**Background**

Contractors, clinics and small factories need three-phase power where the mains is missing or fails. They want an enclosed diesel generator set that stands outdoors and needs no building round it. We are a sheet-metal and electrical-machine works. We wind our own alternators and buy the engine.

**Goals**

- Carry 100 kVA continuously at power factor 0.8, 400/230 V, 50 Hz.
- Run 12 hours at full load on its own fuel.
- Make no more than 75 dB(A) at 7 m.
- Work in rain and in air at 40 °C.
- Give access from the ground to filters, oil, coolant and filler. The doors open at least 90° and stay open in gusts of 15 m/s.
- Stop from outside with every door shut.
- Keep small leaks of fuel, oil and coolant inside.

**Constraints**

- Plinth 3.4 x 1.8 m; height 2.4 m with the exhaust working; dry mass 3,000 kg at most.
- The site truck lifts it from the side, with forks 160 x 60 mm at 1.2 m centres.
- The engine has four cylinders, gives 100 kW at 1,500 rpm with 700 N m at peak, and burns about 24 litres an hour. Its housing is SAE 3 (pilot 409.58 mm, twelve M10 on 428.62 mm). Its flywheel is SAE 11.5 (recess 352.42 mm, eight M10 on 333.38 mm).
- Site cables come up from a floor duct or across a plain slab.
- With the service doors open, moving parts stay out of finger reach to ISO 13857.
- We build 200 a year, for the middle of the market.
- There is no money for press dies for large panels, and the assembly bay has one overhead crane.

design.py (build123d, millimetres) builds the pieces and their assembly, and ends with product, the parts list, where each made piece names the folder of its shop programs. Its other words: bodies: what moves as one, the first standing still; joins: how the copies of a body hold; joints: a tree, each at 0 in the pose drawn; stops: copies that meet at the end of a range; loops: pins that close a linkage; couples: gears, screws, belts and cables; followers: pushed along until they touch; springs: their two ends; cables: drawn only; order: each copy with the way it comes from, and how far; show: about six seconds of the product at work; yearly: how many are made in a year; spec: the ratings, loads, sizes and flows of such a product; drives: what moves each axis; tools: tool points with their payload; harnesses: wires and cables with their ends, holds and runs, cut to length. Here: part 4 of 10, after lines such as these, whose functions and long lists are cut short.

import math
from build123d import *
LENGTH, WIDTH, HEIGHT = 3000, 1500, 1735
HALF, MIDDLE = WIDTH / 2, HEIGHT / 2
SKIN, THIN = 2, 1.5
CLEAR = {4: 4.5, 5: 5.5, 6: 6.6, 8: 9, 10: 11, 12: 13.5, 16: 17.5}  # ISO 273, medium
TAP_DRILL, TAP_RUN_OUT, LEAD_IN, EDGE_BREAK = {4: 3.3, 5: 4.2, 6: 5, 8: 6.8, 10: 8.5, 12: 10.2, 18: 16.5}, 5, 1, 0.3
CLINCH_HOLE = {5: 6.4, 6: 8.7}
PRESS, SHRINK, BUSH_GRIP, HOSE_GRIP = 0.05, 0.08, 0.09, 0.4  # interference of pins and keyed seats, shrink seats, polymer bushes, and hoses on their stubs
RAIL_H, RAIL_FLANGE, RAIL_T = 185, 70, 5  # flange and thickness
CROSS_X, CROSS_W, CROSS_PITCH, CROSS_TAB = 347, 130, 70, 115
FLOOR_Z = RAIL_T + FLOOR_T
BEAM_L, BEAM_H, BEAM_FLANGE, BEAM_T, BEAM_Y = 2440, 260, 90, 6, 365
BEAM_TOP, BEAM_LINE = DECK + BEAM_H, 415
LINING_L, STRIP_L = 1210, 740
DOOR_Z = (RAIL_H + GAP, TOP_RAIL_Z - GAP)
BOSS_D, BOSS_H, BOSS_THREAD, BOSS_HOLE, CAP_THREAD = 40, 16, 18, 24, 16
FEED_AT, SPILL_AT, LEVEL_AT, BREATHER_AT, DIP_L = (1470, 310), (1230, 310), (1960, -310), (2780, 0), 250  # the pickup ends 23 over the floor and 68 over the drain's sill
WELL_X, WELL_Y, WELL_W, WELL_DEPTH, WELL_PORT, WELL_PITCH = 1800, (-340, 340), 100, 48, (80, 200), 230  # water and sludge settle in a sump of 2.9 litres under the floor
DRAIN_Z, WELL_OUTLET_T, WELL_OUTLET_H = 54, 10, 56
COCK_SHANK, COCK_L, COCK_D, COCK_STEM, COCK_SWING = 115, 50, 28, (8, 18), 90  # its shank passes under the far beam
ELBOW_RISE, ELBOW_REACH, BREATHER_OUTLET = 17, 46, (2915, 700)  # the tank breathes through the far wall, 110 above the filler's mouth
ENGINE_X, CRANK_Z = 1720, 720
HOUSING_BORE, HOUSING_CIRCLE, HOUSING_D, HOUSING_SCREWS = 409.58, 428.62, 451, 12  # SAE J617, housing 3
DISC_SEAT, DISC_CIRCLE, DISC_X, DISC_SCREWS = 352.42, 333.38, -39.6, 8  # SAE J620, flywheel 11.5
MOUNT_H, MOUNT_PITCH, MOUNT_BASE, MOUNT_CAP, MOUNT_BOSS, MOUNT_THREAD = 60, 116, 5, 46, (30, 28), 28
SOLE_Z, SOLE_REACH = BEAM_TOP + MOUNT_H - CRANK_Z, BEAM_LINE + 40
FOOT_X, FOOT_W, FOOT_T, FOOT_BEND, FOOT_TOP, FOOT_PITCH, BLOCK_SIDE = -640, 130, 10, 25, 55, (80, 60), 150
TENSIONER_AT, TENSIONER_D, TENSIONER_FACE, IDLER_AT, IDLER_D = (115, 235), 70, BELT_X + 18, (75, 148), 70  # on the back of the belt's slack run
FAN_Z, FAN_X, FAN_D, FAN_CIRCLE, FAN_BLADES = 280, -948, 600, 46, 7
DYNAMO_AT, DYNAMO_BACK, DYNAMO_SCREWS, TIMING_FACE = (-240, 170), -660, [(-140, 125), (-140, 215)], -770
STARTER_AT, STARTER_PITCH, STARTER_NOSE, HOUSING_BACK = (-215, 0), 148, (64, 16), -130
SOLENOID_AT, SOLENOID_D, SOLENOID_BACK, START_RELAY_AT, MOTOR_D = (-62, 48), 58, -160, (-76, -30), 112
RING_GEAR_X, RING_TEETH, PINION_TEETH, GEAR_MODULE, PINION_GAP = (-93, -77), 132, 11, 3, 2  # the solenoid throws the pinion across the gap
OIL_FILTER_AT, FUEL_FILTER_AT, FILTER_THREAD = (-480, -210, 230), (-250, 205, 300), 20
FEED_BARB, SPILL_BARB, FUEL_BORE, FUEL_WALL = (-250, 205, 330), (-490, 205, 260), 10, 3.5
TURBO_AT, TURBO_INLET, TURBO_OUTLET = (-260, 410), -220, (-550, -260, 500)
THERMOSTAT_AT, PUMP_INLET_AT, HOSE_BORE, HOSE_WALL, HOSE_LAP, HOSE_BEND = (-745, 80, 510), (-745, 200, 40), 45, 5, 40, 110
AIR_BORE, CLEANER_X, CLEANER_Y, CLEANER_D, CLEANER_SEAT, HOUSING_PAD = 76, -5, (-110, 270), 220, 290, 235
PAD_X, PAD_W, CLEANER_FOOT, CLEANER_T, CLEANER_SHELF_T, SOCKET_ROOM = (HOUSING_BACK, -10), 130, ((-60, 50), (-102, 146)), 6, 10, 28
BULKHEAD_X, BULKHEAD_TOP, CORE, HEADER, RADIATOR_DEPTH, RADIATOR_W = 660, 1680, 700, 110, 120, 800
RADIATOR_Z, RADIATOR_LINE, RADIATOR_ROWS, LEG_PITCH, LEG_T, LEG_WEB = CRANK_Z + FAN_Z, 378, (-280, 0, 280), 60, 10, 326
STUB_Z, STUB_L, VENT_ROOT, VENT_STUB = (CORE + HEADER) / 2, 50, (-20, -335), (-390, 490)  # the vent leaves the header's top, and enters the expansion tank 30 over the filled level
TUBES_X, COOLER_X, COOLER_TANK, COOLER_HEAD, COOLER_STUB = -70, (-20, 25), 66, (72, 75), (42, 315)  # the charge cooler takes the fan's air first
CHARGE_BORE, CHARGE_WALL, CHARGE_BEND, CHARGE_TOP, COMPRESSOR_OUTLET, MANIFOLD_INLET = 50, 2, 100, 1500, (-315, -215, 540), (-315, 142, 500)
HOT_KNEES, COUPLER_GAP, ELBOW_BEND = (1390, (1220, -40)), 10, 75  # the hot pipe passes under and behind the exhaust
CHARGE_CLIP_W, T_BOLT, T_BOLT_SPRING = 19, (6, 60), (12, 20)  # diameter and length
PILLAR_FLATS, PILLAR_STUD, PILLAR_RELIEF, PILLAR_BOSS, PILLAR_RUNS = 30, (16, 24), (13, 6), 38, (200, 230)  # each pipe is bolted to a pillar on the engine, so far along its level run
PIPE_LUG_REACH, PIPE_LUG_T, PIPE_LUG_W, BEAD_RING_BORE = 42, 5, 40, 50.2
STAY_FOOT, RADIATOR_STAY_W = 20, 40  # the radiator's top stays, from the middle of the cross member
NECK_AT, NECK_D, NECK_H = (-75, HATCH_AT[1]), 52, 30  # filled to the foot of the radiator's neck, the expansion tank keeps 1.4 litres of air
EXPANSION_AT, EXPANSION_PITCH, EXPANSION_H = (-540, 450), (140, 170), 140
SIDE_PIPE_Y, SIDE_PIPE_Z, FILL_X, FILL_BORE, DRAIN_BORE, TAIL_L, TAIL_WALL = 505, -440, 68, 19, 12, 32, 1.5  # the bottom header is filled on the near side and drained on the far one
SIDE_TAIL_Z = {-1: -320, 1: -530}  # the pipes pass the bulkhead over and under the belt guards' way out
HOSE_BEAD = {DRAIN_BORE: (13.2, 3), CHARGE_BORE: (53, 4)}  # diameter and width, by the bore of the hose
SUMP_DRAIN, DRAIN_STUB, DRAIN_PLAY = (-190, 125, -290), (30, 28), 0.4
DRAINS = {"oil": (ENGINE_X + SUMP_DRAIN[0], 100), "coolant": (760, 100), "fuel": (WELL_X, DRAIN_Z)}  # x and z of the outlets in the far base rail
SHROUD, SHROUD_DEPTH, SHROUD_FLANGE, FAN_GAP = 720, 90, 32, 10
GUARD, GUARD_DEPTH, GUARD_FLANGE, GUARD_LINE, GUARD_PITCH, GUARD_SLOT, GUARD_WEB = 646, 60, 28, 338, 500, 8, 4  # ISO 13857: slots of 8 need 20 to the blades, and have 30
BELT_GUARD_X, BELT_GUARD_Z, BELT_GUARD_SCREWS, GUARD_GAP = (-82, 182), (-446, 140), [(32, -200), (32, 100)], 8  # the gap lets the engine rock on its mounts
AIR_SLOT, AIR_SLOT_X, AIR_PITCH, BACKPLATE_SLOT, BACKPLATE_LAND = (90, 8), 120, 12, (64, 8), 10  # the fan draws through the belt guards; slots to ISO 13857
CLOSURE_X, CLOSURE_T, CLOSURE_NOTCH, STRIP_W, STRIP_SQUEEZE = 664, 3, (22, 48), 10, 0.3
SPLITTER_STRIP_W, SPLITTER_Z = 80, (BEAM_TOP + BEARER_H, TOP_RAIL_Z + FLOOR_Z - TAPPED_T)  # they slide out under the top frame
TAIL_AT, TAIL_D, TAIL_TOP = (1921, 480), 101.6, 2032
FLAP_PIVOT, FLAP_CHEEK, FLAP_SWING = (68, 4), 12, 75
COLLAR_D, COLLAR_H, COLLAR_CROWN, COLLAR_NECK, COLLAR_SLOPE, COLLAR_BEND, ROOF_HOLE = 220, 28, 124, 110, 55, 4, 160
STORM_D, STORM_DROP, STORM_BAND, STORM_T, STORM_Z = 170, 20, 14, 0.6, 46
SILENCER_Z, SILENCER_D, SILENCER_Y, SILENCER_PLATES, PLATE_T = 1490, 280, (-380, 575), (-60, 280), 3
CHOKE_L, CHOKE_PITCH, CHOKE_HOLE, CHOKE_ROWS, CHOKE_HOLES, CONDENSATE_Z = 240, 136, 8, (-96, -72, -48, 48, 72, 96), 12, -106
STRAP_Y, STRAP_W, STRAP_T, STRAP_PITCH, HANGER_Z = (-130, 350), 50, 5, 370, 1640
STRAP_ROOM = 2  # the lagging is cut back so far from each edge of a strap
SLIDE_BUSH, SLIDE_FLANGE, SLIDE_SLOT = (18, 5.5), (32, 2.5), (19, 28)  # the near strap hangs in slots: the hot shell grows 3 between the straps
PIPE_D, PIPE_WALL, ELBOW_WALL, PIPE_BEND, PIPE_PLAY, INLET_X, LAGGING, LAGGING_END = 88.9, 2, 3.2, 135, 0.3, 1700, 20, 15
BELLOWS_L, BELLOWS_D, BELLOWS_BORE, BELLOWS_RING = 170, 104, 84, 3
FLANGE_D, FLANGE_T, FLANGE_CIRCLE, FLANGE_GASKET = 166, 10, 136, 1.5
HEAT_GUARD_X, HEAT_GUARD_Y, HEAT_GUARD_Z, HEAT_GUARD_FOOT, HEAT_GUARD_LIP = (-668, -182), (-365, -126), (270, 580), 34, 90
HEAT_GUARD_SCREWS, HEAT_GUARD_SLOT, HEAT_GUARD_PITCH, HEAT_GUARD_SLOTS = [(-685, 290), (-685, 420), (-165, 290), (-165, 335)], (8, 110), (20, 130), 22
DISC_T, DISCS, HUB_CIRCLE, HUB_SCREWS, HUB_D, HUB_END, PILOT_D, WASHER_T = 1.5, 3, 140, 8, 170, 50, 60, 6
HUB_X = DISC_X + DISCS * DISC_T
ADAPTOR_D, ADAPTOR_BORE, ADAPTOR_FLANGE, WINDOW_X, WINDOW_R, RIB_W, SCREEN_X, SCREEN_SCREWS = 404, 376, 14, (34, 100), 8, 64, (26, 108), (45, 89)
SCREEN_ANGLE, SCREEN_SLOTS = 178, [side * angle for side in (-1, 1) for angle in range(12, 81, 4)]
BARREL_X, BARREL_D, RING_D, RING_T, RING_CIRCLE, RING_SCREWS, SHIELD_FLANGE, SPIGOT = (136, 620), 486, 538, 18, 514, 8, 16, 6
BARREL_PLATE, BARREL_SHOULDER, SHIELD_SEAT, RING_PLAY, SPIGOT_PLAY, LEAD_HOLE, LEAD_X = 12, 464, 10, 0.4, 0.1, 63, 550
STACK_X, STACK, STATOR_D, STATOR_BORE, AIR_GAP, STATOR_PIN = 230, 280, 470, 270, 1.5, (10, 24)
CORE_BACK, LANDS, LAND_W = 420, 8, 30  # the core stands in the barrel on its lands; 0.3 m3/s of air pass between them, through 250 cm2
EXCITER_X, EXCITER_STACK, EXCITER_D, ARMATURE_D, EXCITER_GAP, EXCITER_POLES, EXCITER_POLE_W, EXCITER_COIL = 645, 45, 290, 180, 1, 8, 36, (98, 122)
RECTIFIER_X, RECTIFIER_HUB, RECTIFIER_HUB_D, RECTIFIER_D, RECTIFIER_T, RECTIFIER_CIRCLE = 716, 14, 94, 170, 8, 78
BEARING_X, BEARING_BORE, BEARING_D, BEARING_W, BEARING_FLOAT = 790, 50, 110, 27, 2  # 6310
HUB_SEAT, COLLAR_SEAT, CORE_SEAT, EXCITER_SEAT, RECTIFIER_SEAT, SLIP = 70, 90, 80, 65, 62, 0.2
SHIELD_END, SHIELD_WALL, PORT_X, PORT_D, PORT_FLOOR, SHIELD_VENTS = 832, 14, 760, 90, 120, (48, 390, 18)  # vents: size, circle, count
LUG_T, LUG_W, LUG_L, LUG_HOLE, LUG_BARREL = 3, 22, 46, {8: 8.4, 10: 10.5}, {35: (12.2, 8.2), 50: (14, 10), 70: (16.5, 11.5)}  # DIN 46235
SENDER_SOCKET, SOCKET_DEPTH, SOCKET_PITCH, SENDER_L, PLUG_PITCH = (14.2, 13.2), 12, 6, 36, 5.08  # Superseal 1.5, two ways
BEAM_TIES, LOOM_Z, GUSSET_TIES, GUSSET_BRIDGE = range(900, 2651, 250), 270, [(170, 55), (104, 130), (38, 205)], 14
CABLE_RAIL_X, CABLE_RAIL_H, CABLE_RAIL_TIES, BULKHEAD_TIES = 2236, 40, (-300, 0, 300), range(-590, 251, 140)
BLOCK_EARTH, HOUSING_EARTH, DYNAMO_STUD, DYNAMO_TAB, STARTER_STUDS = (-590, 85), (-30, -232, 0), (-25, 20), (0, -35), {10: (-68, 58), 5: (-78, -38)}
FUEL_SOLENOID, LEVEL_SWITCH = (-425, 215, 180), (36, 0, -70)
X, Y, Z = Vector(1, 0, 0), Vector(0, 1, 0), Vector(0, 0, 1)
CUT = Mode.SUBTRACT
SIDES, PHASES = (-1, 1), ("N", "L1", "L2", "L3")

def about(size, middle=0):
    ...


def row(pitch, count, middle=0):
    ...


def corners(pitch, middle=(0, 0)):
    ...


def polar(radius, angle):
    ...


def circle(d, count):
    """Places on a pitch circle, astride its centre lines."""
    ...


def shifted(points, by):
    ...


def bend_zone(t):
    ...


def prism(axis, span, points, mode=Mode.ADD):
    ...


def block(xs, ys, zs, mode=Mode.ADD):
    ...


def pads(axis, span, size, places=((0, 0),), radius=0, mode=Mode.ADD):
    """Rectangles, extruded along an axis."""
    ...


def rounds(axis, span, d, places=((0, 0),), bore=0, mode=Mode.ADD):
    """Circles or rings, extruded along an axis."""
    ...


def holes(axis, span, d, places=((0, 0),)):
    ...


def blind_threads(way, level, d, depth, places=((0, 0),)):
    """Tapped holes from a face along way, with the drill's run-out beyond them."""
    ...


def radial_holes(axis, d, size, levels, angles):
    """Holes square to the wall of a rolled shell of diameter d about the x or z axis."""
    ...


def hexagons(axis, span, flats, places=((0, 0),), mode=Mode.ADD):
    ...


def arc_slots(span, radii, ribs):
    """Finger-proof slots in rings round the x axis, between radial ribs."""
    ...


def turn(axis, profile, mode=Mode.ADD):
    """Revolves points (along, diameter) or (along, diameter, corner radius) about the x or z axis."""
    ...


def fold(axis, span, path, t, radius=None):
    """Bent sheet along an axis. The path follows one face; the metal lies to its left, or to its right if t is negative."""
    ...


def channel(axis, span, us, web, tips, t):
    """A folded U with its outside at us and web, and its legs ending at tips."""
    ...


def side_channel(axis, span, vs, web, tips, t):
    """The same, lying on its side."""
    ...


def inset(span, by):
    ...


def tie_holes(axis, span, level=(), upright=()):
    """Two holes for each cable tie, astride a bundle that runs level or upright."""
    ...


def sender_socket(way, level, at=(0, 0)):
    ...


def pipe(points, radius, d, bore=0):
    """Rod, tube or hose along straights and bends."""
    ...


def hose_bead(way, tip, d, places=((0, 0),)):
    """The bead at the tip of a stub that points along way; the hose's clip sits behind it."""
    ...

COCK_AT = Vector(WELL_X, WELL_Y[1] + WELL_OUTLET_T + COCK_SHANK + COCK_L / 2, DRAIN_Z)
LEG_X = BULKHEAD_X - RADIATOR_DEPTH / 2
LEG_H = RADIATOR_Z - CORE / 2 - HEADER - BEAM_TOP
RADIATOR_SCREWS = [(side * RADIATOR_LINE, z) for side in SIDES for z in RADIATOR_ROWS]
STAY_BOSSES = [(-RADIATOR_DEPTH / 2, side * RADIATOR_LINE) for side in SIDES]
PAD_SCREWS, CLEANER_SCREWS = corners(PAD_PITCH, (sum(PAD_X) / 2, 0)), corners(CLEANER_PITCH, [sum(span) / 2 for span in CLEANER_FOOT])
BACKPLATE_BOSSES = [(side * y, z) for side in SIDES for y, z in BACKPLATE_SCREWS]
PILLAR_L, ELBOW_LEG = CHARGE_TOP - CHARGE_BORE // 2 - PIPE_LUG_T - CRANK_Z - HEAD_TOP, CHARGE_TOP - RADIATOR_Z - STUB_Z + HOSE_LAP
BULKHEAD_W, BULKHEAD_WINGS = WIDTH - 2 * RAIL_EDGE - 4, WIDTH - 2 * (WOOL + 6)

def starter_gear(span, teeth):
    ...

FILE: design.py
def make_starter():
    with BuildPart() as starter:
        turn(X, [(0, 0), (0, 96), (-70, 96), (-70, MOTOR_D), (-240, MOTOR_D, 14), (-240, 0)])
        pads(X, (-10, 0), (70, STARTER_PITCH + 32), radius=30)
        rounds(X, (0, STARTER_NOSE[1]), STARTER_NOSE[0])
        starter_gear((STARTER_NOSE[1], RING_GEAR_X[0] - PINION_GAP - HOUSING_BACK), PINION_TEETH)
        rounds(X, (SOLENOID_BACK, -30), SOLENOID_D, [SOLENOID_AT])
        rounds(X, (SOLENOID_BACK - 20, SOLENOID_BACK), 10, [STARTER_STUDS[10]])  # battery stud
        holes(X, (-10, 0), CLEAR[10], [(0, z) for z in about(STARTER_PITCH)])
    return starter.part


def make_start_relay():
    """It switches the solenoid's 50 A from the starter's battery terminal; the loom feeds only its coil, 3 A."""
    (y, z), back, front = START_RELAY_AT, SOLENOID_BACK, SOLENOID_BACK + 60
    with BuildPart() as relay:
        rounds(X, (back, front), 44, [START_RELAY_AT])
        fillet(relay.edges().sort_by(Axis.X)[-1], 5)
        block(inset((back, front), 12), (y, 0), about(26, z + 6))  # saddle
        rounds(Z, (z, SOLENOID_AT[1]), 6, [(back + 8, y)])  # 6 mm2 from terminal 30
        pipe([(back, y, z + 13), (back - 12, y, z + 13), (back - 12, y, z + 62), (back, y, z + 62)], 8, 6)  # 6 mm2 to terminal 50
        rounds(X, (back - 10, back), 5, [STARTER_STUDS[5]])  # coil stud
        holes(X, (back, front), MOTOR_D)
        holes(X, (back, front), SOLENOID_D, [SOLENOID_AT])
    return relay.part


def make_filter(d, length):
    with BuildPart() as can:
        turn(Z, [(-18, 0), (-18, FILTER_THREAD), (0, FILTER_THREAD), (0, d + 3), (-8, d + 3), (-8, d), (-length, d, 12), (-length, 0)])
    return can.part


def make_sender(thread, tip, socket=True):
    with BuildPart() as sender:
        rounds(Z, (-12 - tip, 0), thread - 5)
        rounds(Z, (-12, 0), thread)
        hexagons(Z, (0, 10), thread + 10)
        rounds(Z, (10, SENDER_L), thread + 9)
        if socket:
            sender_socket(Z, SENDER_L)
    return sender.part


def make_engine_foot():
    with BuildPart() as foot:
        fold(X, about(FOOT_W), [(BLOCK_SIDE, FOOT_TOP), (BLOCK_SIDE, SOLE_Z), (SOLE_REACH, SOLE_Z)], FOOT_T, FOOT_BEND)
        holes(Y, (BLOCK_SIDE, BLOCK_SIDE + FOOT_T), CLEAR[12], corners(FOOT_PITCH))
        holes(Z, (SOLE_Z, SOLE_Z + FOOT_T), CLEAR[16], [(0, BEAM_LINE)])
    return foot.part


def make_foot_gusset():
    reach, height, nose = BEAM_LINE - BLOCK_SIDE - FOOT_T - 35, FOOT_TOP - SOLE_Z - FOOT_T, 20
    with BuildPart() as gusset:
        prism(X, about(FOOT_T), [(FOOT_BEND, 0), (reach, 0), (reach, nose), (nose, height), (0, height), (0, FOOT_BEND)])
        holes(X, about(FOOT_T), FOOT_T, GUSSET_TIES + shifted(GUSSET_TIES[1:], (GUSSET_BRIDGE, GUSSET_BRIDGE)))  # the lowest tie goes round the edge
    return gusset.part


def make_mount_base():
    with BuildPart() as base:
        pads(Z, (0, MOUNT_BASE), (MOUNT_PITCH + 32, 72), radius=20)
        holes(Z, (0, MOUNT_BASE), CLEAR[10], [(x, 0) for x in about(MOUNT_PITCH)])
    return base.part


def make_mount_rubber():
    boss, floor = MOUNT_BOSS
    with BuildPart() as rubber:
        turn(Z, [(MOUNT_BASE, 0), (MOUNT_BASE, 70), (28, 60, 30), (MOUNT_CAP, 68), (MOUNT_CAP, boss), (floor, boss), (floor, 0)])
    return rubber.part


def make_mount_cap():
    boss, floor = MOUNT_BOSS
    with BuildPart() as cap:
        turn(Z, [(floor, 0), (floor, boss), (MOUNT_CAP, boss), (MOUNT_CAP, 78), (MOUNT_H, 78, 5), (MOUNT_H, 0)])
        holes(Z, (MOUNT_H - MOUNT_THREAD, MOUNT_H), 16)
    return cap.part


def make_cleaner_bracket():
    """Its cheeks run out under the shelf as gussets. Welded to that, it is a box whose modes lie far above the engine's 25 and 50 Hz."""
    top, nose, root = CLEANER_SEAT - CLEANER_SHELF_T, CLEANER_FOOT[0][1] - CLEANER_T, HOUSING_PAD + bend_zone(CLEANER_T) + CLEANER_T / 2
    with BuildPart() as bracket:
        channel(X, PAD_X, about(PAD_W), HOUSING_PAD, top, CLEANER_T)
        for y in about(PAD_W - CLEANER_T):
            prism(Y, about(CLEANER_T, y), [(PAD_X[1], root), (nose, top - 2 * CLEANER_T), (nose, top), (PAD_X[1], top)])
        holes(Z, (HOUSING_PAD, top), CLEAR[10], PAD_SCREWS)
    return bracket.part


def make_cleaner_shelf():
    (front, back), (near, far), (left, right) = *CLEANER_FOOT, about(PAD_W + 2 * CLEANER_T)
    span = (CLEANER_SEAT - CLEANER_SHELF_T, CLEANER_SEAT)
    with BuildPart() as shelf:
        prism(Z, span, [(PAD_X[0], left, 5), (front, near, 20), (back, near, 10), (back, far, 10), (front, far, 20), (PAD_X[0], right, 5)])
        holes(Z, span, CLEAR[8], CLEANER_SCREWS)
        holes(Z, span, SOCKET_ROOM, PAD_SCREWS)
    return shelf.part


def make_air_cleaner():
    axis = [(CLEANER_X, TURBO_AT[1])]
    with BuildPart() as cleaner:
        rounds(Y, CLEANER_Y, CLEANER_D, axis)
        fillet(cleaner.edges().filter_by(GeomType.CIRCLE), 16)
        rounds(Y, about(16, CLEANER_Y[1] - 60), CLEANER_D + 12, axis)  # the service lid's rim
        rounds(Y, (CLEANER_Y[0] - STUB_L, CLEANER_Y[0]), AIR_BORE, axis)
        rounds(X, (CLEANER_X, CLEANER_X + 160), 96, [(130, TURBO_AT[1] + 20)])  # inlet
        rounds(Y, (CLEANER_Y[0] - 35, CLEANER_Y[0]), 26, shifted(axis, (0, 72)))  # blockage indicator
        block(*CLEANER_FOOT, (CLEANER_SEAT, CLEANER_SEAT + 35))
        holes(Y, (CLEANER_Y[0] - STUB_L, 160), AIR_BORE - 8, axis)
        holes(X, (CLEANER_X, CLEANER_X + 160), 88, [(130, TURBO_AT[1] + 20)])
        holes(Z, (CLEANER_SEAT, CLEANER_SEAT + 18), 8, CLEANER_SCREWS)
    return cleaner.part


def on_engine(point, rise=0):
    return Vector(point) + Vector(ENGINE_X, 0, CRANK_Z + rise)


def coolant_route(port, way):
    end = on_engine(port, -way * HOSE_LAP)
    return [Vector(BULKHEAD_X + STUB_L - HOSE_LAP, end.Y, RADIATOR_Z + way * STUB_Z), Vector(end.X, end.Y, RADIATOR_Z + way * STUB_Z), end]


def fuel_route(tank, barb):
    crown = on_engine(barb, 85)
    return [Vector(*tank, BEAM_TOP + BOSS_H + 12), Vector(*tank, crown.Z), crown, on_engine(barb, 2)]


def drain_route(start, y, drain):
    """Level from its tail, straight down at y, and out to the stub in the rail."""
    x, z = DRAINS[drain]
    return [start, Vector(x, y, start.Z), Vector(x, y, z), Vector(x, HALF - SKIN - DRAIN_STUB[1] - 2, z)]


def side_pipe_end(side):
    return Vector(BULKHEAD_X + 2 * SKIN, side * SIDE_PIPE_Y, RADIATOR_Z + SIDE_TAIL_Z[side])


def charge_line(port, along, knee_z=CHARGE_TOP, *knees):
    """Up from the engine and level to the charge cooler: the pipe's route, the place of its elbow hose, and that of its lug."""
    start, corner = on_engine(port, COUPLER_GAP), Vector(BULKHEAD_X + COOLER_STUB[0], math.copysign(COOLER_STUB[1], port[1]), CHARGE_TOP)
    bends = [Vector(start.X, start.Y, knee_z), *[Vector(*knee, CHARGE_TOP) for knee in knees]]
    heading = (corner - bends[-1]).normalized()
    outward = heading.cross(Z) * math.copysign(1, port[1])
    lug = Plane(bends[-1] + heading * along - outward * PIPE_LUG_REACH - Z * (CHARGE_BORE / 2 + PIPE_LUG_T), outward, Z)
    return [start, *bends, corner - heading * (ELBOW_LEG - HOSE_LAP)], Plane(corner, -heading, Z).location, lug.location


def tank_route(seat, way, knees, stub, face):
    """From an elbow on the tank across to a stub in the far side."""
    start, (x, z) = Vector(seat) + way * (BOSS_H + ELBOW_RISE) + Y * (ELBOW_REACH - TAIL_L + 2), stub
    return [start, Vector(start.X, knees[0], start.Z), Vector(x, knees[1], z), Vector(x, face - DRAIN_STUB[1] - 2, z)]


CHARGE_LINES = {"Hot charge pipe": charge_line(COMPRESSOR_OUTLET, PILLAR_RUNS[0], *HOT_KNEES), "Cold charge pipe": charge_line(MANIFOLD_INLET, PILLAR_RUNS[1])}
PILLARS = [(lug.position.X - ENGINE_X, lug.position.Y) for *_, lug in CHARGE_LINES.values()]
HOSES = {  # route, bend radius, bore, wall
    "Top hose": (coolant_route(THERMOSTAT_AT, 1), HOSE_BEND, HOSE_BORE, HOSE_WALL),
    "Bottom hose": (coolant_route(PUMP_INLET_AT, -1), HOSE_BEND, HOSE_BORE, HOSE_WALL),
    "Air hose": ([on_engine(p) for p in [(TURBO_INLET - HOSE_LAP, *TURBO_AT), (CLEANER_X, *TURBO_AT), (CLEANER_X, CLEANER_Y[0] - STUB_L + HOSE_LAP, TURBO_AT[1])]], 90, AIR_BORE, HOSE_WALL),
    "Feed hose": (fuel_route(FEED_AT, FEED_BARB), 50, FUEL_BORE, FUEL_WALL),
    "Spill hose": (fuel_route(SPILL_AT, SPILL_BARB), 50, FUEL_BORE, FUEL_WALL),
    "Vent hose": ([Vector(BULKHEAD_X + x, y, RADIATOR_Z + VENT_STUB[1]) for x, y in [(20, VENT_STUB[0]), (220, VENT_STUB[0]), (220, EXPANSION_AT[0]), (126, EXPANSION_AT[0])]], 55, FUEL_BORE, FUEL_WALL),
    "Fill hose": ([side_pipe_end(-1), *[Vector(BULKHEAD_X + SKIN + FILL_X, -SIDE_PIPE_Y, RADIATOR_Z + z) for z in (SIDE_TAIL_Z[-1], EXPANSION_AT[1] - EXPANSION_H / 2 - 2)]], 36, FILL_BORE, FUEL_WALL),
    "Oil drain hose": (drain_route(on_engine(SUMP_DRAIN) + Y * 2, 540, "oil"), 100, DRAIN_BORE, FUEL_WALL),
    "Coolant drain hose": (drain_route(side_pipe_end(1), SIDE_PIPE_Y, "coolant"), 65, DRAIN_BORE, FUEL_WALL),
    "Fuel drain hose": ([COCK_AT + Y * (COCK_L / 2 + 2), Vector(WELL_X, HALF - SKIN - DRAIN_STUB[1] - 2, DRAIN_Z)], 0, DRAIN_BORE, FUEL_WALL),
    "Breather hose": (tank_route((*BREATHER_AT, BEAM_TOP), Z, (200, 500), BREATHER_OUTLET, HALF), 100, DRAIN_BORE, FUEL_WALL),
}


def make_hose(route, radius, bore, wall):
    with BuildPart() as hose:
        pipe([point - route[0] for point in route], radius, bore + 2 * wall, bore - HOSE_GRIP)
    return hose.part


def make_charge_pipe(name):
    route = CHARGE_LINES[name][0]
    with BuildPart() as tube:
        pipe([point - route[0] for point in route], CHARGE_BEND, CHARGE_BORE, CHARGE_BORE - 2 * CHARGE_WALL)
    return tube.part


def make_bead_ring():  # fused to a charge pipe round its end face; the hose's clip sits behind it
    d, width = HOSE_BEAD[CHARGE_BORE]
    with BuildPart() as ring:
        rounds(Z, (0, width), d, bore=BEAD_RING_BORE)
    return ring.part


def make_charge_coupler():
    return make_hose([Vector(), Z * (2 * HOSE_LAP + COUPLER_GAP)], 0, CHARGE_BORE, HOSE_WALL)


def make_charge_elbow():  # it gives as the engine rocks on its mounts
    return make_hose([-Z * ELBOW_LEG, Vector(), X * ELBOW_LEG], ELBOW_BEND, CHARGE_BORE, HOSE_WALL)


def make_pipe_pillar():
    (thread, length), (root, width) = PILLAR_STUD, PILLAR_RELIEF
    with BuildPart() as pillar:
        rounds(Z, (-length, 0), thread)
        chamfer(pillar.edges().sort_by(Axis.Z)[0], (thread - root) / 2)
        rounds(Z, (-width, 0), thread, bore=root, mode=CUT)
        hexagons(Z, (0, PILLAR_L), PILLAR_FLATS)
        blind_threads(-Z, PILLAR_L, 8, length)
    return pillar.part


def make_pipe_lug():  # welded under the pipe
    with BuildPart() as lug:
        pads(Z, (0, PIPE_LUG_T), (PIPE_LUG_REACH + PIPE_LUG_W, PIPE_LUG_W), [(PIPE_LUG_REACH / 2, 0)], 8)
        holes(Z, (0, PIPE_LUG_T), CLEAR[10])
    return lug.part


def make_hose_clip(d, width=10):
    with BuildPart() as clip:
        rounds(Z, about(width), d + 1.6)
        pads(Z, about(width), (8, 14), [(d / 2 + 4, 0)], 2)
        holes(Z, about(width), d)
    return clip.part


def make_charge_clip():  # its spring keeps the band tight as the hot hose settles
    d, (bolt, length), (spring, coils) = CHARGE_BORE + 2 * HOSE_WALL, T_BOLT, T_BOLT_SPRING
    with BuildPart() as clip:
        add(make_hose_clip(d, CHARGE_CLIP_W))
        rounds(Y, (-bolt, length - bolt), bolt, [(d / 2 + 4, 0)])
        rounds(Y, about(coils, length / 2), spring, [(d / 2 + 4, 0)])
    return clip.part


def make_band_clip(d):
    with BuildPart() as clip:
        rounds(Z, about(10), d + 1.6)
        pads(Z, about(10), (10, 0.8), [(d / 2 + 2, y) for y in about(10)])
        holes(Z, about(10), d)
    return clip.part


# ======== Cooling, about the fan's axis with x from the bulkhead
def make_radiator():
    top = CORE / 2 + HEADER
    stubs = [(THERMOSTAT_AT[1], STUB_Z), (PUMP_INLET_AT[1], -STUB_Z)]
    with BuildPart() as radiator:
        pads(X, (-RADIATOR_DEPTH, 0), (RADIATOR_W, 2 * top), radius=6)
        pads(X, (-RADIATOR_DEPTH, 0), (CORE, CORE), mode=CUT)
        pads(Z, about(CORE), (RADIATOR_DEPTH - 30, 5), [(TUBES_X, y) for y in row(14, 49)])  # tubes; their fins are left off
        rounds(X, (0, STUB_L), HOSE_BORE, stubs)
        (x, y), (out, rise), bore = VENT_ROOT, VENT_STUB, FUEL_BORE - 3
        holes(Z, (STUB_Z, top), bore, [VENT_ROOT])
        pipe([(x, y, top), (x, y, rise), (x, out, rise), (STUB_L, out, rise)], 15, FUEL_BORE, bore)
        rounds(Z, (top, top + NECK_H), NECK_D, [NECK_AT])
        holes(Z, (STUB_Z, top + NECK_H), NECK_D - 10, [NECK_AT])
        for side, d in zip(SIDES, (FILL_BORE, DRAIN_BORE)):
            middle, wall, out, bore = -RADIATOR_DEPTH / 2, side * RADIATOR_W / 2, side * SIDE_PIPE_Y, d - 2 * TAIL_WALL
            holes(Y, (side * CORE / 2, wall), bore, [(middle, SIDE_PIPE_Z)])
            pipe([(middle, y, SIDE_PIPE_Z) for y in (wall, out)] + [(x, out, SIDE_TAIL_Z[side]) for x in (middle, TAIL_L)], 40, d, bore)
        pads(X, (4 - RADIATOR_DEPTH, -4), (CORE, HEADER - 8), [(0, side * STUB_Z) for side in SIDES], mode=CUT)
        pads(Z, about(CORE + 10), (RADIATOR_DEPTH - 34, 3), [(TUBES_X, y) for y in row(14, 49)], mode=CUT)
        holes(X, (-5, STUB_L), HOSE_BORE - 4, stubs)
        holes(X, (-20, 0), 8, RADIATOR_SCREWS)
        holes(Z, (-top, 24 - top), 10, corners((LEG_PITCH, 2 * RADIATOR_LINE), (-RADIATOR_DEPTH / 2, 0)))
        holes(Z, (top - 24, top), 10, STAY_BOSSES)
    return radiator.part


def make_charge_cooler():
    """Cross-flow between two upright tanks: it cools the charge from 160 to 55 C."""
    top, (nose, head), middle, wall = CORE / 2 - 5, COOLER_HEAD, sum(COOLER_X) / 2, 3
    stubs, tubes = [(COOLER_STUB[0], side * COOLER_STUB[1]) for side in SIDES], [(middle, z) for z in row(20, 34)]
    with BuildPart() as cooler:
        for side in SIDES:  # lugs in the radiator's frame
            pads(Y, (side * COOLER_STUB[1], side * CORE / 2), (-COOLER_X[0], 60), [(COOLER_X[0] / 2, z) for z in RADIATOR_ROWS])
        for by, mode in ((0, Mode.ADD), (wall, CUT)):
            for _, y in stubs:
                block(*[inset(span, by) for span in (COOLER_X, about(COOLER_TANK, y), (-top, top))], mode)
                block(*[inset(span, by) for span in ((COOLER_X[0], nose), about(COOLER_TANK, y), (top - head, top))], mode)
            rounds(Z, (top - wall, STUB_Z), CHARGE_BORE - 2 * by, stubs, mode=mode)
            pads(Y, about(2 * COOLER_STUB[1]), (40 - by, 8 - by), tubes, mode=mode)  # their fins are left off
        hose_bead(Z, STUB_Z, CHARGE_BORE, stubs)
    return cooler.part


def make_radiator_stay():
    """It ties the radiator's head to the top frame; from the radiator's top."""
    reach, rise = CROSS_X + STAY_FOOT - LEG_X, SPLITTER_Z[1] - RAIL_T - RADIATOR_Z - CORE / 2 - HEADER
    with BuildPart() as stay:
        fold(Y, about(RADIATOR_STAY_W), [(reach - 20, rise), (reach + 35, rise), (-65, 0), (20, 0)], RAIL_T)
        holes(Z, (0, rise + RAIL_T), CLEAR[10], [(0, 0), (reach, 0)])
    return stay.part


def make_radiator_leg():
    with BuildPart() as leg:
        fold(X, about(RADIATOR_DEPTH - 10), [(BEAM_LINE + 25, 0), (LEG_WEB, 0), (LEG_WEB, LEG_H), (RADIATOR_W / 2, LEG_H)], -LEG_T)
        holes(Z, (0, LEG_T), CLEAR[10], [(x, BEAM_LINE) for x in about(LEG_PITCH)])
        holes(Z, (LEG_H - LEG_T, LEG_H), CLEAR[10], [(x, RADIATOR_LINE) for x in about(LEG_PITCH)])
    return leg.part


def make_bulkhead():
    top = BULKHEAD_TOP - RADIATOR_Z
    with BuildPart() as wall:
        block((0, SKIN), about(BULKHEAD_W), (FLOOR_Z + 1 - RADIATOR_Z, HEIGHT - 2 - RADIATOR_Z))
        block((0, SKIN), about(LINING_L + 8), (top - bend_zone(SKIN), HEIGHT), CUT)  # round the roof's lining
        fold(Y, about(LINING_L), [(SKIN, top - 30), (SKIN, top), (-30, top)], SKIN)
        side_channel(Z, (DOOR_Z[0] - RADIATOR_Z, DOOR_Z[1] - RADIATOR_Z), about(BULKHEAD_WINGS), SKIN, -30, SKIN)
        pads(X, (0, SKIN), (CORE, CORE + 2 * HEADER - 20), radius=5, mode=CUT)
        pads(X, (0, SKIN), (BEAM_FLANGE + 4, 2 * BEAM_TOP + 4), [(side * (BEAM_Y + BEAM_FLANGE / 2), -RADIATOR_Z) for side in SIDES], 2, CUT)
        holes(X, (0, SKIN), CLEAR[8], RADIATOR_SCREWS)
        holes(X, (0, SKIN), CLEAR[6], corners(EXPANSION_PITCH, EXPANSION_AT))
        holes(X, (0, SKIN), FUEL_BORE + 4, [VENT_STUB])
        for side, d in zip(SIDES, (FILL_BORE, DRAIN_BORE)):
            holes(X, (0, SKIN), d + 4, [(side * SIDE_PIPE_Y, SIDE_TAIL_Z[side])])
        tie_holes(X, (0, SKIN), upright=[(EXPANSION_AT[0], z) for z in BULKHEAD_TIES])
    return wall.part


def make_foam_strip(length, gap, width=STRIP_W):
    with BuildPart() as strip:
        pads(Z, (0, round(gap / (1 - STRIP_SQUEEZE))), (width, length))
    return strip.part


def make_fan_shroud():
    side, flat = SHROUD / 2, about(SHROUD - 2 * bend_zone(SKIN))
    with BuildPart() as shroud:
        fold(Z, flat, [(SKIN, -side - SHROUD_FLANGE), (SKIN, -side), (SHROUD_DEPTH, -side), (SHROUD_DEPTH, side), (SKIN, side), (SKIN, side + SHROUD_FLANGE)], SKIN)
        side_channel(Y, flat, about(SHROUD), SHROUD_DEPTH, 0, SKIN)
        holes(X, (0, SHROUD_DEPTH), FAN_D + 2 * FAN_GAP)
        pads(Z, (0, side), (2 * COOLER_STUB[0] + CHARGE_BORE, CHARGE_BORE + 4), [(0, way * COOLER_STUB[1]) for way in SIDES], CHARGE_BORE / 2, CUT)  # for the charge cooler's stubs
        holes(X, (0, SKIN), CLEAR[8], RADIATOR_SCREWS)
        holes(X, (0, SHROUD_DEPTH), CLINCH_HOLE[6], corners((2 * GUARD_LINE, GUARD_PITCH)))
    return shroud.part


def make_fan_guard():
    """One half."""
    side = GUARD / 2
    with BuildPart() as guard:
        fold(Z, about(GUARD - 2 * bend_zone(SKIN)), [(GUARD_DEPTH, 0.5), (GUARD_DEPTH, side), (SKIN, side), (SKIN, side + GUARD_FLANGE)], SKIN)
        side_channel(Y, (0.5, side - bend_zone(SKIN)), about(GUARD), GUARD_DEPTH, 0, SKIN)
        holes(X, (0, GUARD_DEPTH), 86)
        holes(X, (0, SKIN), CLEAR[6], [(GUARD_LINE, z) for z in about(GUARD_PITCH)])
        holes(Y, (side - SKIN, side), CLINCH_HOLE[6], [(x, way * z) for x, z in BELT_GUARD_SCREWS for way in SIDES])
        arc_slots((GUARD_DEPTH - SKIN, GUARD_DEPTH), (55, FAN_D // 2 + FAN_GAP), 12)
    return guard.part


def make_belt_guard():
    """The near half; its hood and its floor reach round the belt to the far one."""
    (front, back), (low, top), under_shroud = BELT_GUARD_X, BELT_GUARD_Z, -SHROUD / 2 - GUARD_GAP
    foot, head = inset(BELT_GUARD_Z, bend_zone(SKIN))
    with BuildPart() as guard:
        prism(Y, about(SKIN), [(front, foot), (back, foot), (back, head), (GUARD_GAP, head, 6), (GUARD_GAP, under_shroud, 3), (front, under_shroud, 6)])
        fold(X, (GUARD_DEPTH + SKIN, back), [(-SKIN / 2, 0), (-SKIN / 2, top), (GUARD / 2, top)], -SKIN)
        fold(X, BELT_GUARD_X, [(-SKIN / 2, foot + 20), (-SKIN / 2, low), (GUARD / 2, low)], SKIN)
        holes(Y, about(SKIN), CLEAR[6], BELT_GUARD_SCREWS)
        pads(Y, about(SKIN), AIR_SLOT, [(AIR_SLOT_X, z) for z in row(AIR_PITCH, 46, (low + top) / 2)], mode=CUT)
        pads(Z, BELT_GUARD_Z, AIR_SLOT, [(AIR_SLOT_X, y) for y in row(AIR_PITCH, 24, GUARD / 4)], mode=CUT)
    return guard.part


def make_far_belt_guard():
    return mirror(make_belt_guard(), Plane.XZ)


def make_belt_backplate(side):
    """One half of the slotted plate on the timing cover that shuts the belt guards from behind; about the crankshaft."""
    low, top = (FAN_Z + z for z in inset(BELT_GUARD_Z, SKIN + GUARD_GAP))
    middle, (length, width) = (side * (GUARD / 2 - GUARD_GAP + 1) / 2, (top + low) / 2), BACKPLATE_SLOT
    bores = [(114, (0, z)) for z in (0, FAN_Z)] + [(134, DYNAMO_AT), (TENSIONER_D + 4, TENSIONER_AT)] + [(CLEAR[8], at) for at in BACKPLATE_BOSSES]
    window, window_at, radius = ((84, 130), (-162, DYNAMO_AT[1]), 18) if side < 0 else ((HOSE_BORE + 2 * (HOSE_WALL + GUARD_GAP), 230), (PUMP_INLET_AT[1], low), 35)
    slots = [(y, z) for y in row(length + BACKPLATE_LAND, 4, middle[0]) for z in row(AIR_PITCH, 45, middle[1])]
    for (w, h), (u, v) in [(window, window_at)] + [((d, d), at) for d, at in bores]:
        slots = [(y, z) for y, z in slots if max(abs(y - u) - (w + length) / 2, abs(z - v) - (h + width) / 2) >= BACKPLATE_LAND]
    with BuildPart() as plate:
        pads(X, (-SKIN, 0), (GUARD / 2 - GUARD_GAP - 1, top - low), [middle], 4)
        for d, at in bores:
            holes(X, (-SKIN, 0), d, [at])
        pads(X, (-SKIN, 0), window, [window_at], radius, CUT)
        pads(X, (-SKIN, 0), BACKPLATE_SLOT, slots, mode=CUT)
    return plate.part


def make_expansion_tank():
    """The radiator vents into its side; from its floor it fills the bottom header."""
    barb, outlet, floor = [(0, VENT_STUB[1] - EXPANSION_AT[1])], [(FILL_X, -SIDE_PIPE_Y - EXPANSION_AT[0])], -EXPANSION_H / 2
    with BuildPart() as tank:
        pads(Y, about(220), (120, EXPANSION_H), [(60, 0)], 24)
        pads(X, (0, 3), [pitch + 24 for pitch in EXPANSION_PITCH], radius=8)
        rounds(Z, (70, 88), 44, [(70, 0)])
        rounds(Z, (88, 98), 62, [(70, 0)])  # pressure cap
        pads(Z, (92, 98), (20, 84), [(70, 0)], 8)
        rounds(X, (120, 152), FUEL_BORE, barb)
        rounds(Z, (floor - TAIL_L, floor), FILL_BORE, outlet)
        sender_socket(-Z, LEVEL_SWITCH[2], LEVEL_SWITCH[:2])
        pads(Y, about(216), (116, EXPANSION_H - 4), [(60, 0)], 22, CUT)
        holes(X, (110, 152), FUEL_BORE - 3, barb)
        holes(Z, (floor - TAIL_L, 0), FILL_BORE - 2 * TAIL_WALL, outlet)
        holes(X, (0, 3), CLEAR[6], corners(EXPANSION_PITCH))
    return tank.part


# ======== Exhaust
PIPE_RISE = SILENCER_Z - CRANK_Z - TURBO_OUTLET[2] - FLANGE_GASKET
PIPE_RUN = INLET_X - FLANGE_GASKET - FLANGE_T - BELLOWS_L - ENGINE_X - TURBO_OUTLET[0]
TAIL_FOOT = SILENCER_Z + 60
INLET_L = TAIL_AT[0] - INLET_X - 100

def make_tube(d, length):
    with BuildPart() as tube:
        rounds(Z, (0, length), d, bore=d - 2 * PIPE_WALL)
    return tube.part


def make_exhaust_flange(thickness=FLANGE_T):
    with BuildPart() as flange:
        rounds(Z, (0, thickness), FLANGE_D, bore=PIPE_D + PIPE_PLAY)
        holes(Z, (0, thickness), CLEAR[10], circle(FLANGE_CIRCLE, 4))
    return flange.part


def make_exhaust_pipe():
    with BuildPart() as bend:
        pipe([(0, 0, 0), (0, 0, PIPE_RISE), (PIPE_RUN, 0, PIPE_RISE)], PIPE_BEND, PIPE_D, PIPE_D - 2 * ELBOW_WALL)
    return bend.part


def make_pipe_lagging():
    with BuildPart() as lagging:
        pipe([(0, 0, 70), (0, 0, PIPE_RISE), (PIPE_RUN - LAGGING_END, 0, PIPE_RISE)], PIPE_BEND, PIPE_D + 2 * LAGGING, PIPE_D)
    return lagging.part


def make_exhaust_bellows():
    with BuildPart() as bellows:
        rounds(Z, (0, BELLOWS_L), BELLOWS_D, bore=BELLOWS_BORE)
    return bellows.part


def make_bellows_ring():
    with BuildPart() as ring:
        rounds(Z, (-BELLOWS_RING, 0), BELLOWS_D, bore=PIPE_D + PIPE_PLAY)
    return ring.part


def make_bellows_jacket():  # laced on over the bellows, the flanges and the silencer's inlet
    flanges, end = (BELLOWS_L - 12, BELLOWS_L + 2 * FLANGE_T + 18), BELLOWS_L + FLANGE_T + TAIL_AT[0] - INLET_X - SILENCER_D / 2 - LAGGING
    inside = [(end, PIPE_D), (flanges[1], PIPE_D), (flanges[1], FLANGE_D), (flanges[0], FLANGE_D), (flanges[0], BELLOWS_D), (-LAGGING_END, BELLOWS_D)]
    neck, belly = BELLOWS_D + 2 * LAGGING, FLANGE_D + 2 * LAGGING
    with BuildPart() as jacket:
        turn(Z, [*inside, (-LAGGING_END, neck, 6), (flanges[0] - LAGGING, neck, 10), (flanges[0] - LAGGING, belly, 15), (end, belly, 15)])
    return jacket.part


def make_heat_guard():  # it keeps hands off the manifold, the turbine and its outlet
    (left, right), (front, seat), (low, top) = HEAT_GUARD_X, HEAT_GUARD_Y, HEAT_GUARD_Z
    foot, lip, hose = seat - THIN, front + HEAT_GUARD_LIP, AIR_BORE + 2 * (HOSE_WALL + GUARD_GAP)
    slots = [(x, z) for x in row(HEAT_GUARD_PITCH[0], HEAT_GUARD_SLOTS, (left + right) / 2) for z in about(HEAT_GUARD_PITCH[1], (low + top) / 2)]
    with BuildPart() as guard:
        fold(Z, inset(HEAT_GUARD_Z, bend_zone(THIN)), [(left - HEAT_GUARD_FOOT, foot), (left, foot), (left, front), (right, front), (right, foot), (right + HEAT_GUARD_FOOT, foot)], THIN)
        side_channel(X, inset(HEAT_GUARD_X, bend_zone(THIN)), HEAT_GUARD_Z, front, lip, THIN)
        near, (under, over) = TURBO_AT[0] - hose / 2, about(hose, TURBO_AT[1])
        prism(X, (right - THIN, right + HEAT_GUARD_FOOT), [(seat, under), (near, under, 30), (near, over, 20), (lip, over, 6), (lip, top), (seat, top)], CUT)  # for the air hose
        pads(Z, (top - THIN, top), [PIPE_D + 2 * (LAGGING + GUARD_GAP)] * 2, [TURBO_OUTLET[:2]], 50, CUT)
        pads(Y, (front, front + THIN), HEAT_GUARD_SLOT, slots, mode=CUT)
        holes(Y, (foot, seat), CLEAR[8], HEAT_GUARD_SCREWS)
    return guard.part


def make_silencer_shell():
    with BuildPart(mode=Mode.PRIVATE) as pipes:
        rounds(X, (-SILENCER_D, 0), PIPE_D + PIPE_PLAY, [(TURBO_AT[0], 0)])
        rounds(Z, (0, SILENCER_D), TAIL_D + PIPE_PLAY, [(0, TAIL_AT[1])])
    with BuildPart() as shell:
        rounds(Y, SILENCER_Y, SILENCER_D, bore=SILENCER_D - 2 * SKIN)
        inside = shell.faces().filter_by(GeomType.CYLINDER).sort_by(SortBy.AREA)[0]
        for stub in pipes.solids():  # the openings are cut in the flat, square to the sheet
            thicken(inside.intersect(stub).faces(), 2 * SKIN, both=True, mode=CUT)
    return shell.part


def make_silencer_plate(d=0, places=((0, 0),)):
    with BuildPart() as plate:
        rounds(Y, about(PLATE_T), SILENCER_D - 2 * SKIN - PIPE_PLAY)
        if d:
            holes(Y, about(PLATE_T), d, places)
    return plate.part


def make_choke_tube():  # it leads the gas from one chamber to the next, and bleeds its pulses off sideways
    with BuildPart() as tube:
        rounds(Z, about(CHOKE_L), TAIL_D, bore=TAIL_D - 2 * THIN)
        radial_holes(Z, TAIL_D, CHOKE_HOLE, CHOKE_ROWS, row(360 / CHOKE_HOLES, CHOKE_HOLES, 180))
    return tube.part


def make_silencer_strap():
    rise = HANGER_Z - SILENCER_Z
    with BuildPart() as strap:
        rounds(Y, about(STRAP_W), SILENCER_D + 2 * STRAP_T, bore=SILENCER_D)
        block(about(2 * SILENCER_D), about(STRAP_W), (0, SILENCER_D), CUT)
        for side in SIDES:
            fold(Y, about(STRAP_W), [(side * SILENCER_D / 2, 0), (side * SILENCER_D / 2, rise), (side * (STRAP_PITCH / 2 + 22), rise)], -side * STRAP_T)
        holes(Z, (0, rise), CLEAR[10], [(x, 0) for x in about(STRAP_PITCH)])
    return strap.part


def make_slide_bush():  # its bolt clamps it to the strap, and leaves the bearer free under its flange
    (d, length), (flange, thickness) = SLIDE_BUSH, SLIDE_FLANGE
    with BuildPart() as bush:
        rounds(Z, (0, length), d, bore=LUG_HOLE[10])
        rounds(Z, (length, length + thickness), flange, bore=LUG_HOLE[10])
    return bush.part


def make_silencer_lagging():
    with BuildPart() as lagging:
        rounds(Y, inset(SILENCER_Y, -LAGGING), SILENCER_D + 2 * LAGGING)
        fillet(lagging.edges().filter_by(GeomType.CIRCLE), LAGGING)
        holes(Y, SILENCER_Y, SILENCER_D)
        holes(Y, (0, SILENCER_Y[1] + LAGGING), BOSS_D + 10, [(0, CONDENSATE_Z)])
        for y in STRAP_Y:
            holes(Y, about(STRAP_W + 2 * STRAP_ROOM, y), SILENCER_D + 2 * STRAP_T)
            pads(Z, (0, SILENCER_D), (2 * STRAP_T, STRAP_W + 2 * STRAP_ROOM), [(x, y) for x in about(SILENCER_D + STRAP_T)], mode=CUT)
        holes(X, (-SILENCER_D, 0), PIPE_D + 2, [(TURBO_AT[0], 0)])
        holes(Z, (0, SILENCER_D), TAIL_D + 2, [(0, TAIL_AT[1])])
    return lagging.part


def make_weather_collar():
    foot = COLLAR_CROWN + 2 * COLLAR_H / math.tan(math.radians(COLLAR_SLOPE))
    corner, outer = 2 * THIN * math.tan(math.radians(COLLAR_SLOPE / 2)), COLLAR_BEND + THIN
    with BuildPart() as collar:
        turn(Z, [(0, COLLAR_D), (0, foot, outer), (COLLAR_H, COLLAR_CROWN, COLLAR_BEND), (COLLAR_H, COLLAR_NECK),
                 (COLLAR_H + THIN, COLLAR_NECK), (COLLAR_H + THIN, COLLAR_CROWN + corner, outer), (THIN, foot + corner, COLLAR_BEND), (THIN, COLLAR_D)])
    return collar.part


def make_storm_collar():  # its skirt sheds rain over the gap round the tail pipe
    band = TAIL_D + 2 * STORM_T
    with BuildPart() as collar:
        turn(Z, [(STORM_BAND, TAIL_D), (0, TAIL_D), (-STORM_DROP, STORM_D), (STORM_T - STORM_DROP, STORM_D + STORM_T), (STORM_T / 2, band), (STORM_BAND, band)])
        add(Pos(0, 0, STORM_BAND / 2) * make_hose_clip(TAIL_D + STORM_T))
    return collar.part


def make_rain_cap_clamp():
    with BuildPart() as clamp:
        rounds(Z, (-38, -12), TAIL_D + 5)
        for side in SIDES:
            prism(X, (side * 2.1, side * 5), [(48, -38), (FLAP_PIVOT[0] + 8, -38), (FLAP_PIVOT[0] + 8, FLAP_CHEEK, 6), (60, FLAP_CHEEK, 6), (60, -12), (48, -12)])
        rounds(X, about(10), 6, [FLAP_PIVOT])
        holes(Z, (-38, 0), TAIL_D)
    return clamp.part


def make_rain_flap():
    with BuildPart() as flap:
        turn(Z, [(0, 0), (0, TAIL_D + 14), (3, TAIL_D + 14), (8, 60), (8, 0)])
        prism(X, about(4), [(20, 2), (60, 2), (60, -4), (90, -4), (90, -14, 4), (116, -14, 4), (116, 11, 4), (20, 11)])  # arm and counterweight
        holes(X, about(4), 6.1, [FLAP_PIVOT])
    return flap.part


# ======== Alternator
def spigot(face, way, bore):
    """From its chamfered tip to its root on the flange's face."""
    d, tip = bore - SPIGOT_PLAY, face + way * SPIGOT
    return [(tip, d - 2 * LEAD_IN), (tip - way * LEAD_IN, d), (face, d)]


def stepped(steps):
    """A shaft's profile from its steps (x, diameter beyond), each outer corner with a lead-in."""
    points = []
    for (x, after), (_, before) in zip(steps, [(0, 0), *steps]):
        lead = min(LEAD_IN, round(abs(after - before) / 4, 1))
        points += [(x, before), (x, after - 2 * lead), (x + lead, after)] if after > before else [(x - lead, before), (x, before - 2 * lead), (x, after)]
    return points


SHAFT_STEPS = [(DISC_X - WASHER_T, PILOT_D - SLIP), (HUB_X, HUB_SEAT + PRESS), (HUB_END, COLLAR_SEAT - SLIP), (STACK_X, CORE_SEAT + PRESS), (STACK_X + STACK + LEAD_IN, 75),
               (EXCITER_X, EXCITER_SEAT + PRESS), (RECTIFIER_X, RECTIFIER_SEAT + SHRINK), (RECTIFIER_X + RECTIFIER_HUB, RECTIFIER_SEAT - 1), (BEARING_X, BEARING_BORE + 0.01), (BEARING_X + BEARING_W, 0)]
ADAPTOR_WAIST = [(ADAPTOR_FLANGE, HOUSING_D), (ADAPTOR_FLANGE, ADAPTOR_D, 3), (BARREL_X[0] - SHIELD_FLANGE, ADAPTOR_D, 6), (BARREL_X[0] - SHIELD_FLANGE, RING_D)]
ADAPTOR_OUTSIDE = [*spigot(0, -1, HOUSING_BORE), (0, HOUSING_D), *ADAPTOR_WAIST, (BARREL_X[0], RING_D), *spigot(BARREL_X[0], 1, STATOR_D)[::-1]]
ADAPTOR_INSIDE = [(BARREL_X[0] + SPIGOT, CORE_BACK + 10), (BARREL_X[0] - SHIELD_FLANGE / 2, ADAPTOR_BORE + 2), (BARREL_X[0] - SHIELD_FLANGE - 4, ADAPTOR_BORE), (-SPIGOT, ADAPTOR_BORE + 7)]  # as cast: flared for the air, narrowest at the parting
BARREL_BORE = [(BARREL_X[0], STATOR_D + 2 * LEAD_IN), (BARREL_X[0] + 2 * LEAD_IN, STATOR_D), (STACK_X + STACK, STATOR_D), (STACK_X + STACK, BARREL_SHOULDER),
               (BARREL_X[1] - SHIELD_SEAT, BARREL_SHOULDER), (BARREL_X[1] - SHIELD_SEAT, STATOR_D), (BARREL_X[1] - LEAD_IN, STATOR_D), (BARREL_X[1], STATOR_D + 2 * LEAD_IN)]
SHIELD_RIM = [*spigot(BARREL_X[1], -1, STATOR_D), (BARREL_X[1], RING_D), (BARREL_X[1] + SHIELD_FLANGE, RING_D)]
SHIELD_BELL = [(BARREL_X[1] + SHIELD_FLANGE, EXCITER_D + 26, 6), (SHIELD_END, EXCITER_D + 12, 16)]
SHIELD_ROOM = [(BEARING_X - 3, BEARING_D + 28), (SHIELD_END - SHIELD_WALL, BEARING_D + 32, 6), (SHIELD_END - SHIELD_WALL, EXCITER_D - 18, 8), (EXCITER_X + EXCITER_STACK, EXCITER_D - 10)]
BEARING_FLOOR = BEARING_X + BEARING_W + BEARING_FLOAT
BEARING_SEAT = [(BEARING_FLOOR, 0), (BEARING_FLOOR, BEARING_D), (BEARING_X - LEAD_IN, BEARING_D), (SHIELD_ROOM[0][0], BEARING_D + 2 * LEAD_IN)]  # H7
FIELD_SEAT = [(EXCITER_X + EXCITER_STACK, EXCITER_D), (BARREL_X[1] + 2, EXCITER_D), (BARREL_X[1], EXCITER_D + 4), (BARREL_X[1], STATOR_D - 22), (BARREL_X[1] - SPIGOT, STATOR_D - 20)]


def adaptor_windows(mode):
    """Four openings between the ribs, for the cooling air and for the key that reaches the disc's screws."""
    with BuildPart(mode=Mode.PRIVATE) as window:
        block(WINDOW_X, (RIB_W / 2, RING_D / 2), (RIB_W / 2, RING_D / 2))
        fillet(window.edges(), WINDOW_R)
    add([window.part.rotate(Axis.X, 90 * k) for k in range(4)], mode=mode)


def make_adaptor():  # SAE J617, 3
    back = BARREL_X[0]
    with BuildPart() as adaptor:
        turn(X, ADAPTOR_OUTSIDE + ADAPTOR_INSIDE)
        adaptor_windows(CUT)
        holes(X, (0, ADAPTOR_FLANGE), CLEAR[10], circle(HOUSING_CIRCLE, HOUSING_SCREWS))
        holes(X, (back - SHIELD_FLANGE, back), CLEAR[10], circle(RING_CIRCLE, RING_SCREWS))
        holes(Y, about(RING_D), 6, [(x, 0) for x in SCREEN_SCREWS])
    return adaptor.part


def make_adaptor_screen():
    """One half."""
    with BuildPart() as screen:
        rounds(X, SCREEN_X, ADAPTOR_D + 2 * THIN, bore=ADAPTOR_D)
        prism(X, SCREEN_X, [(0, 0), polar(RING_D, SCREEN_ANGLE / 2), (-RING_D, RING_D), (-RING_D, -RING_D), polar(RING_D, -SCREEN_ANGLE / 2)], CUT)
        with Locations(*[Rot(angle, 0, 0) * Pos(sum(WINDOW_X) / 2, ADAPTOR_D / 2, 0) for angle in SCREEN_SLOTS]):
            Box(WINDOW_X[1] - WINDOW_X[0], 4 * THIN, GUARD_GAP, mode=CUT)
        radial_holes(X, ADAPTOR_D, CLEAR[6], SCREEN_SCREWS, [0])
    return screen.part


def make_barrel():
    """Rolled from thicker plate; stress-relieved, bored and faced once rings, saddles, posts and box are welded on."""
    with BuildPart() as barrel:
        turn(X, [*BARREL_BORE, *[(x, BARREL_D) for x in BARREL_X[::-1]]])
        holes(Z, (0, BARREL_D), LEAD_HOLE, [(LEAD_X, 0)])  # the leads' way into the terminal box
        stator_pin_holes(STACK_X + STACK / 2)
    return barrel.part
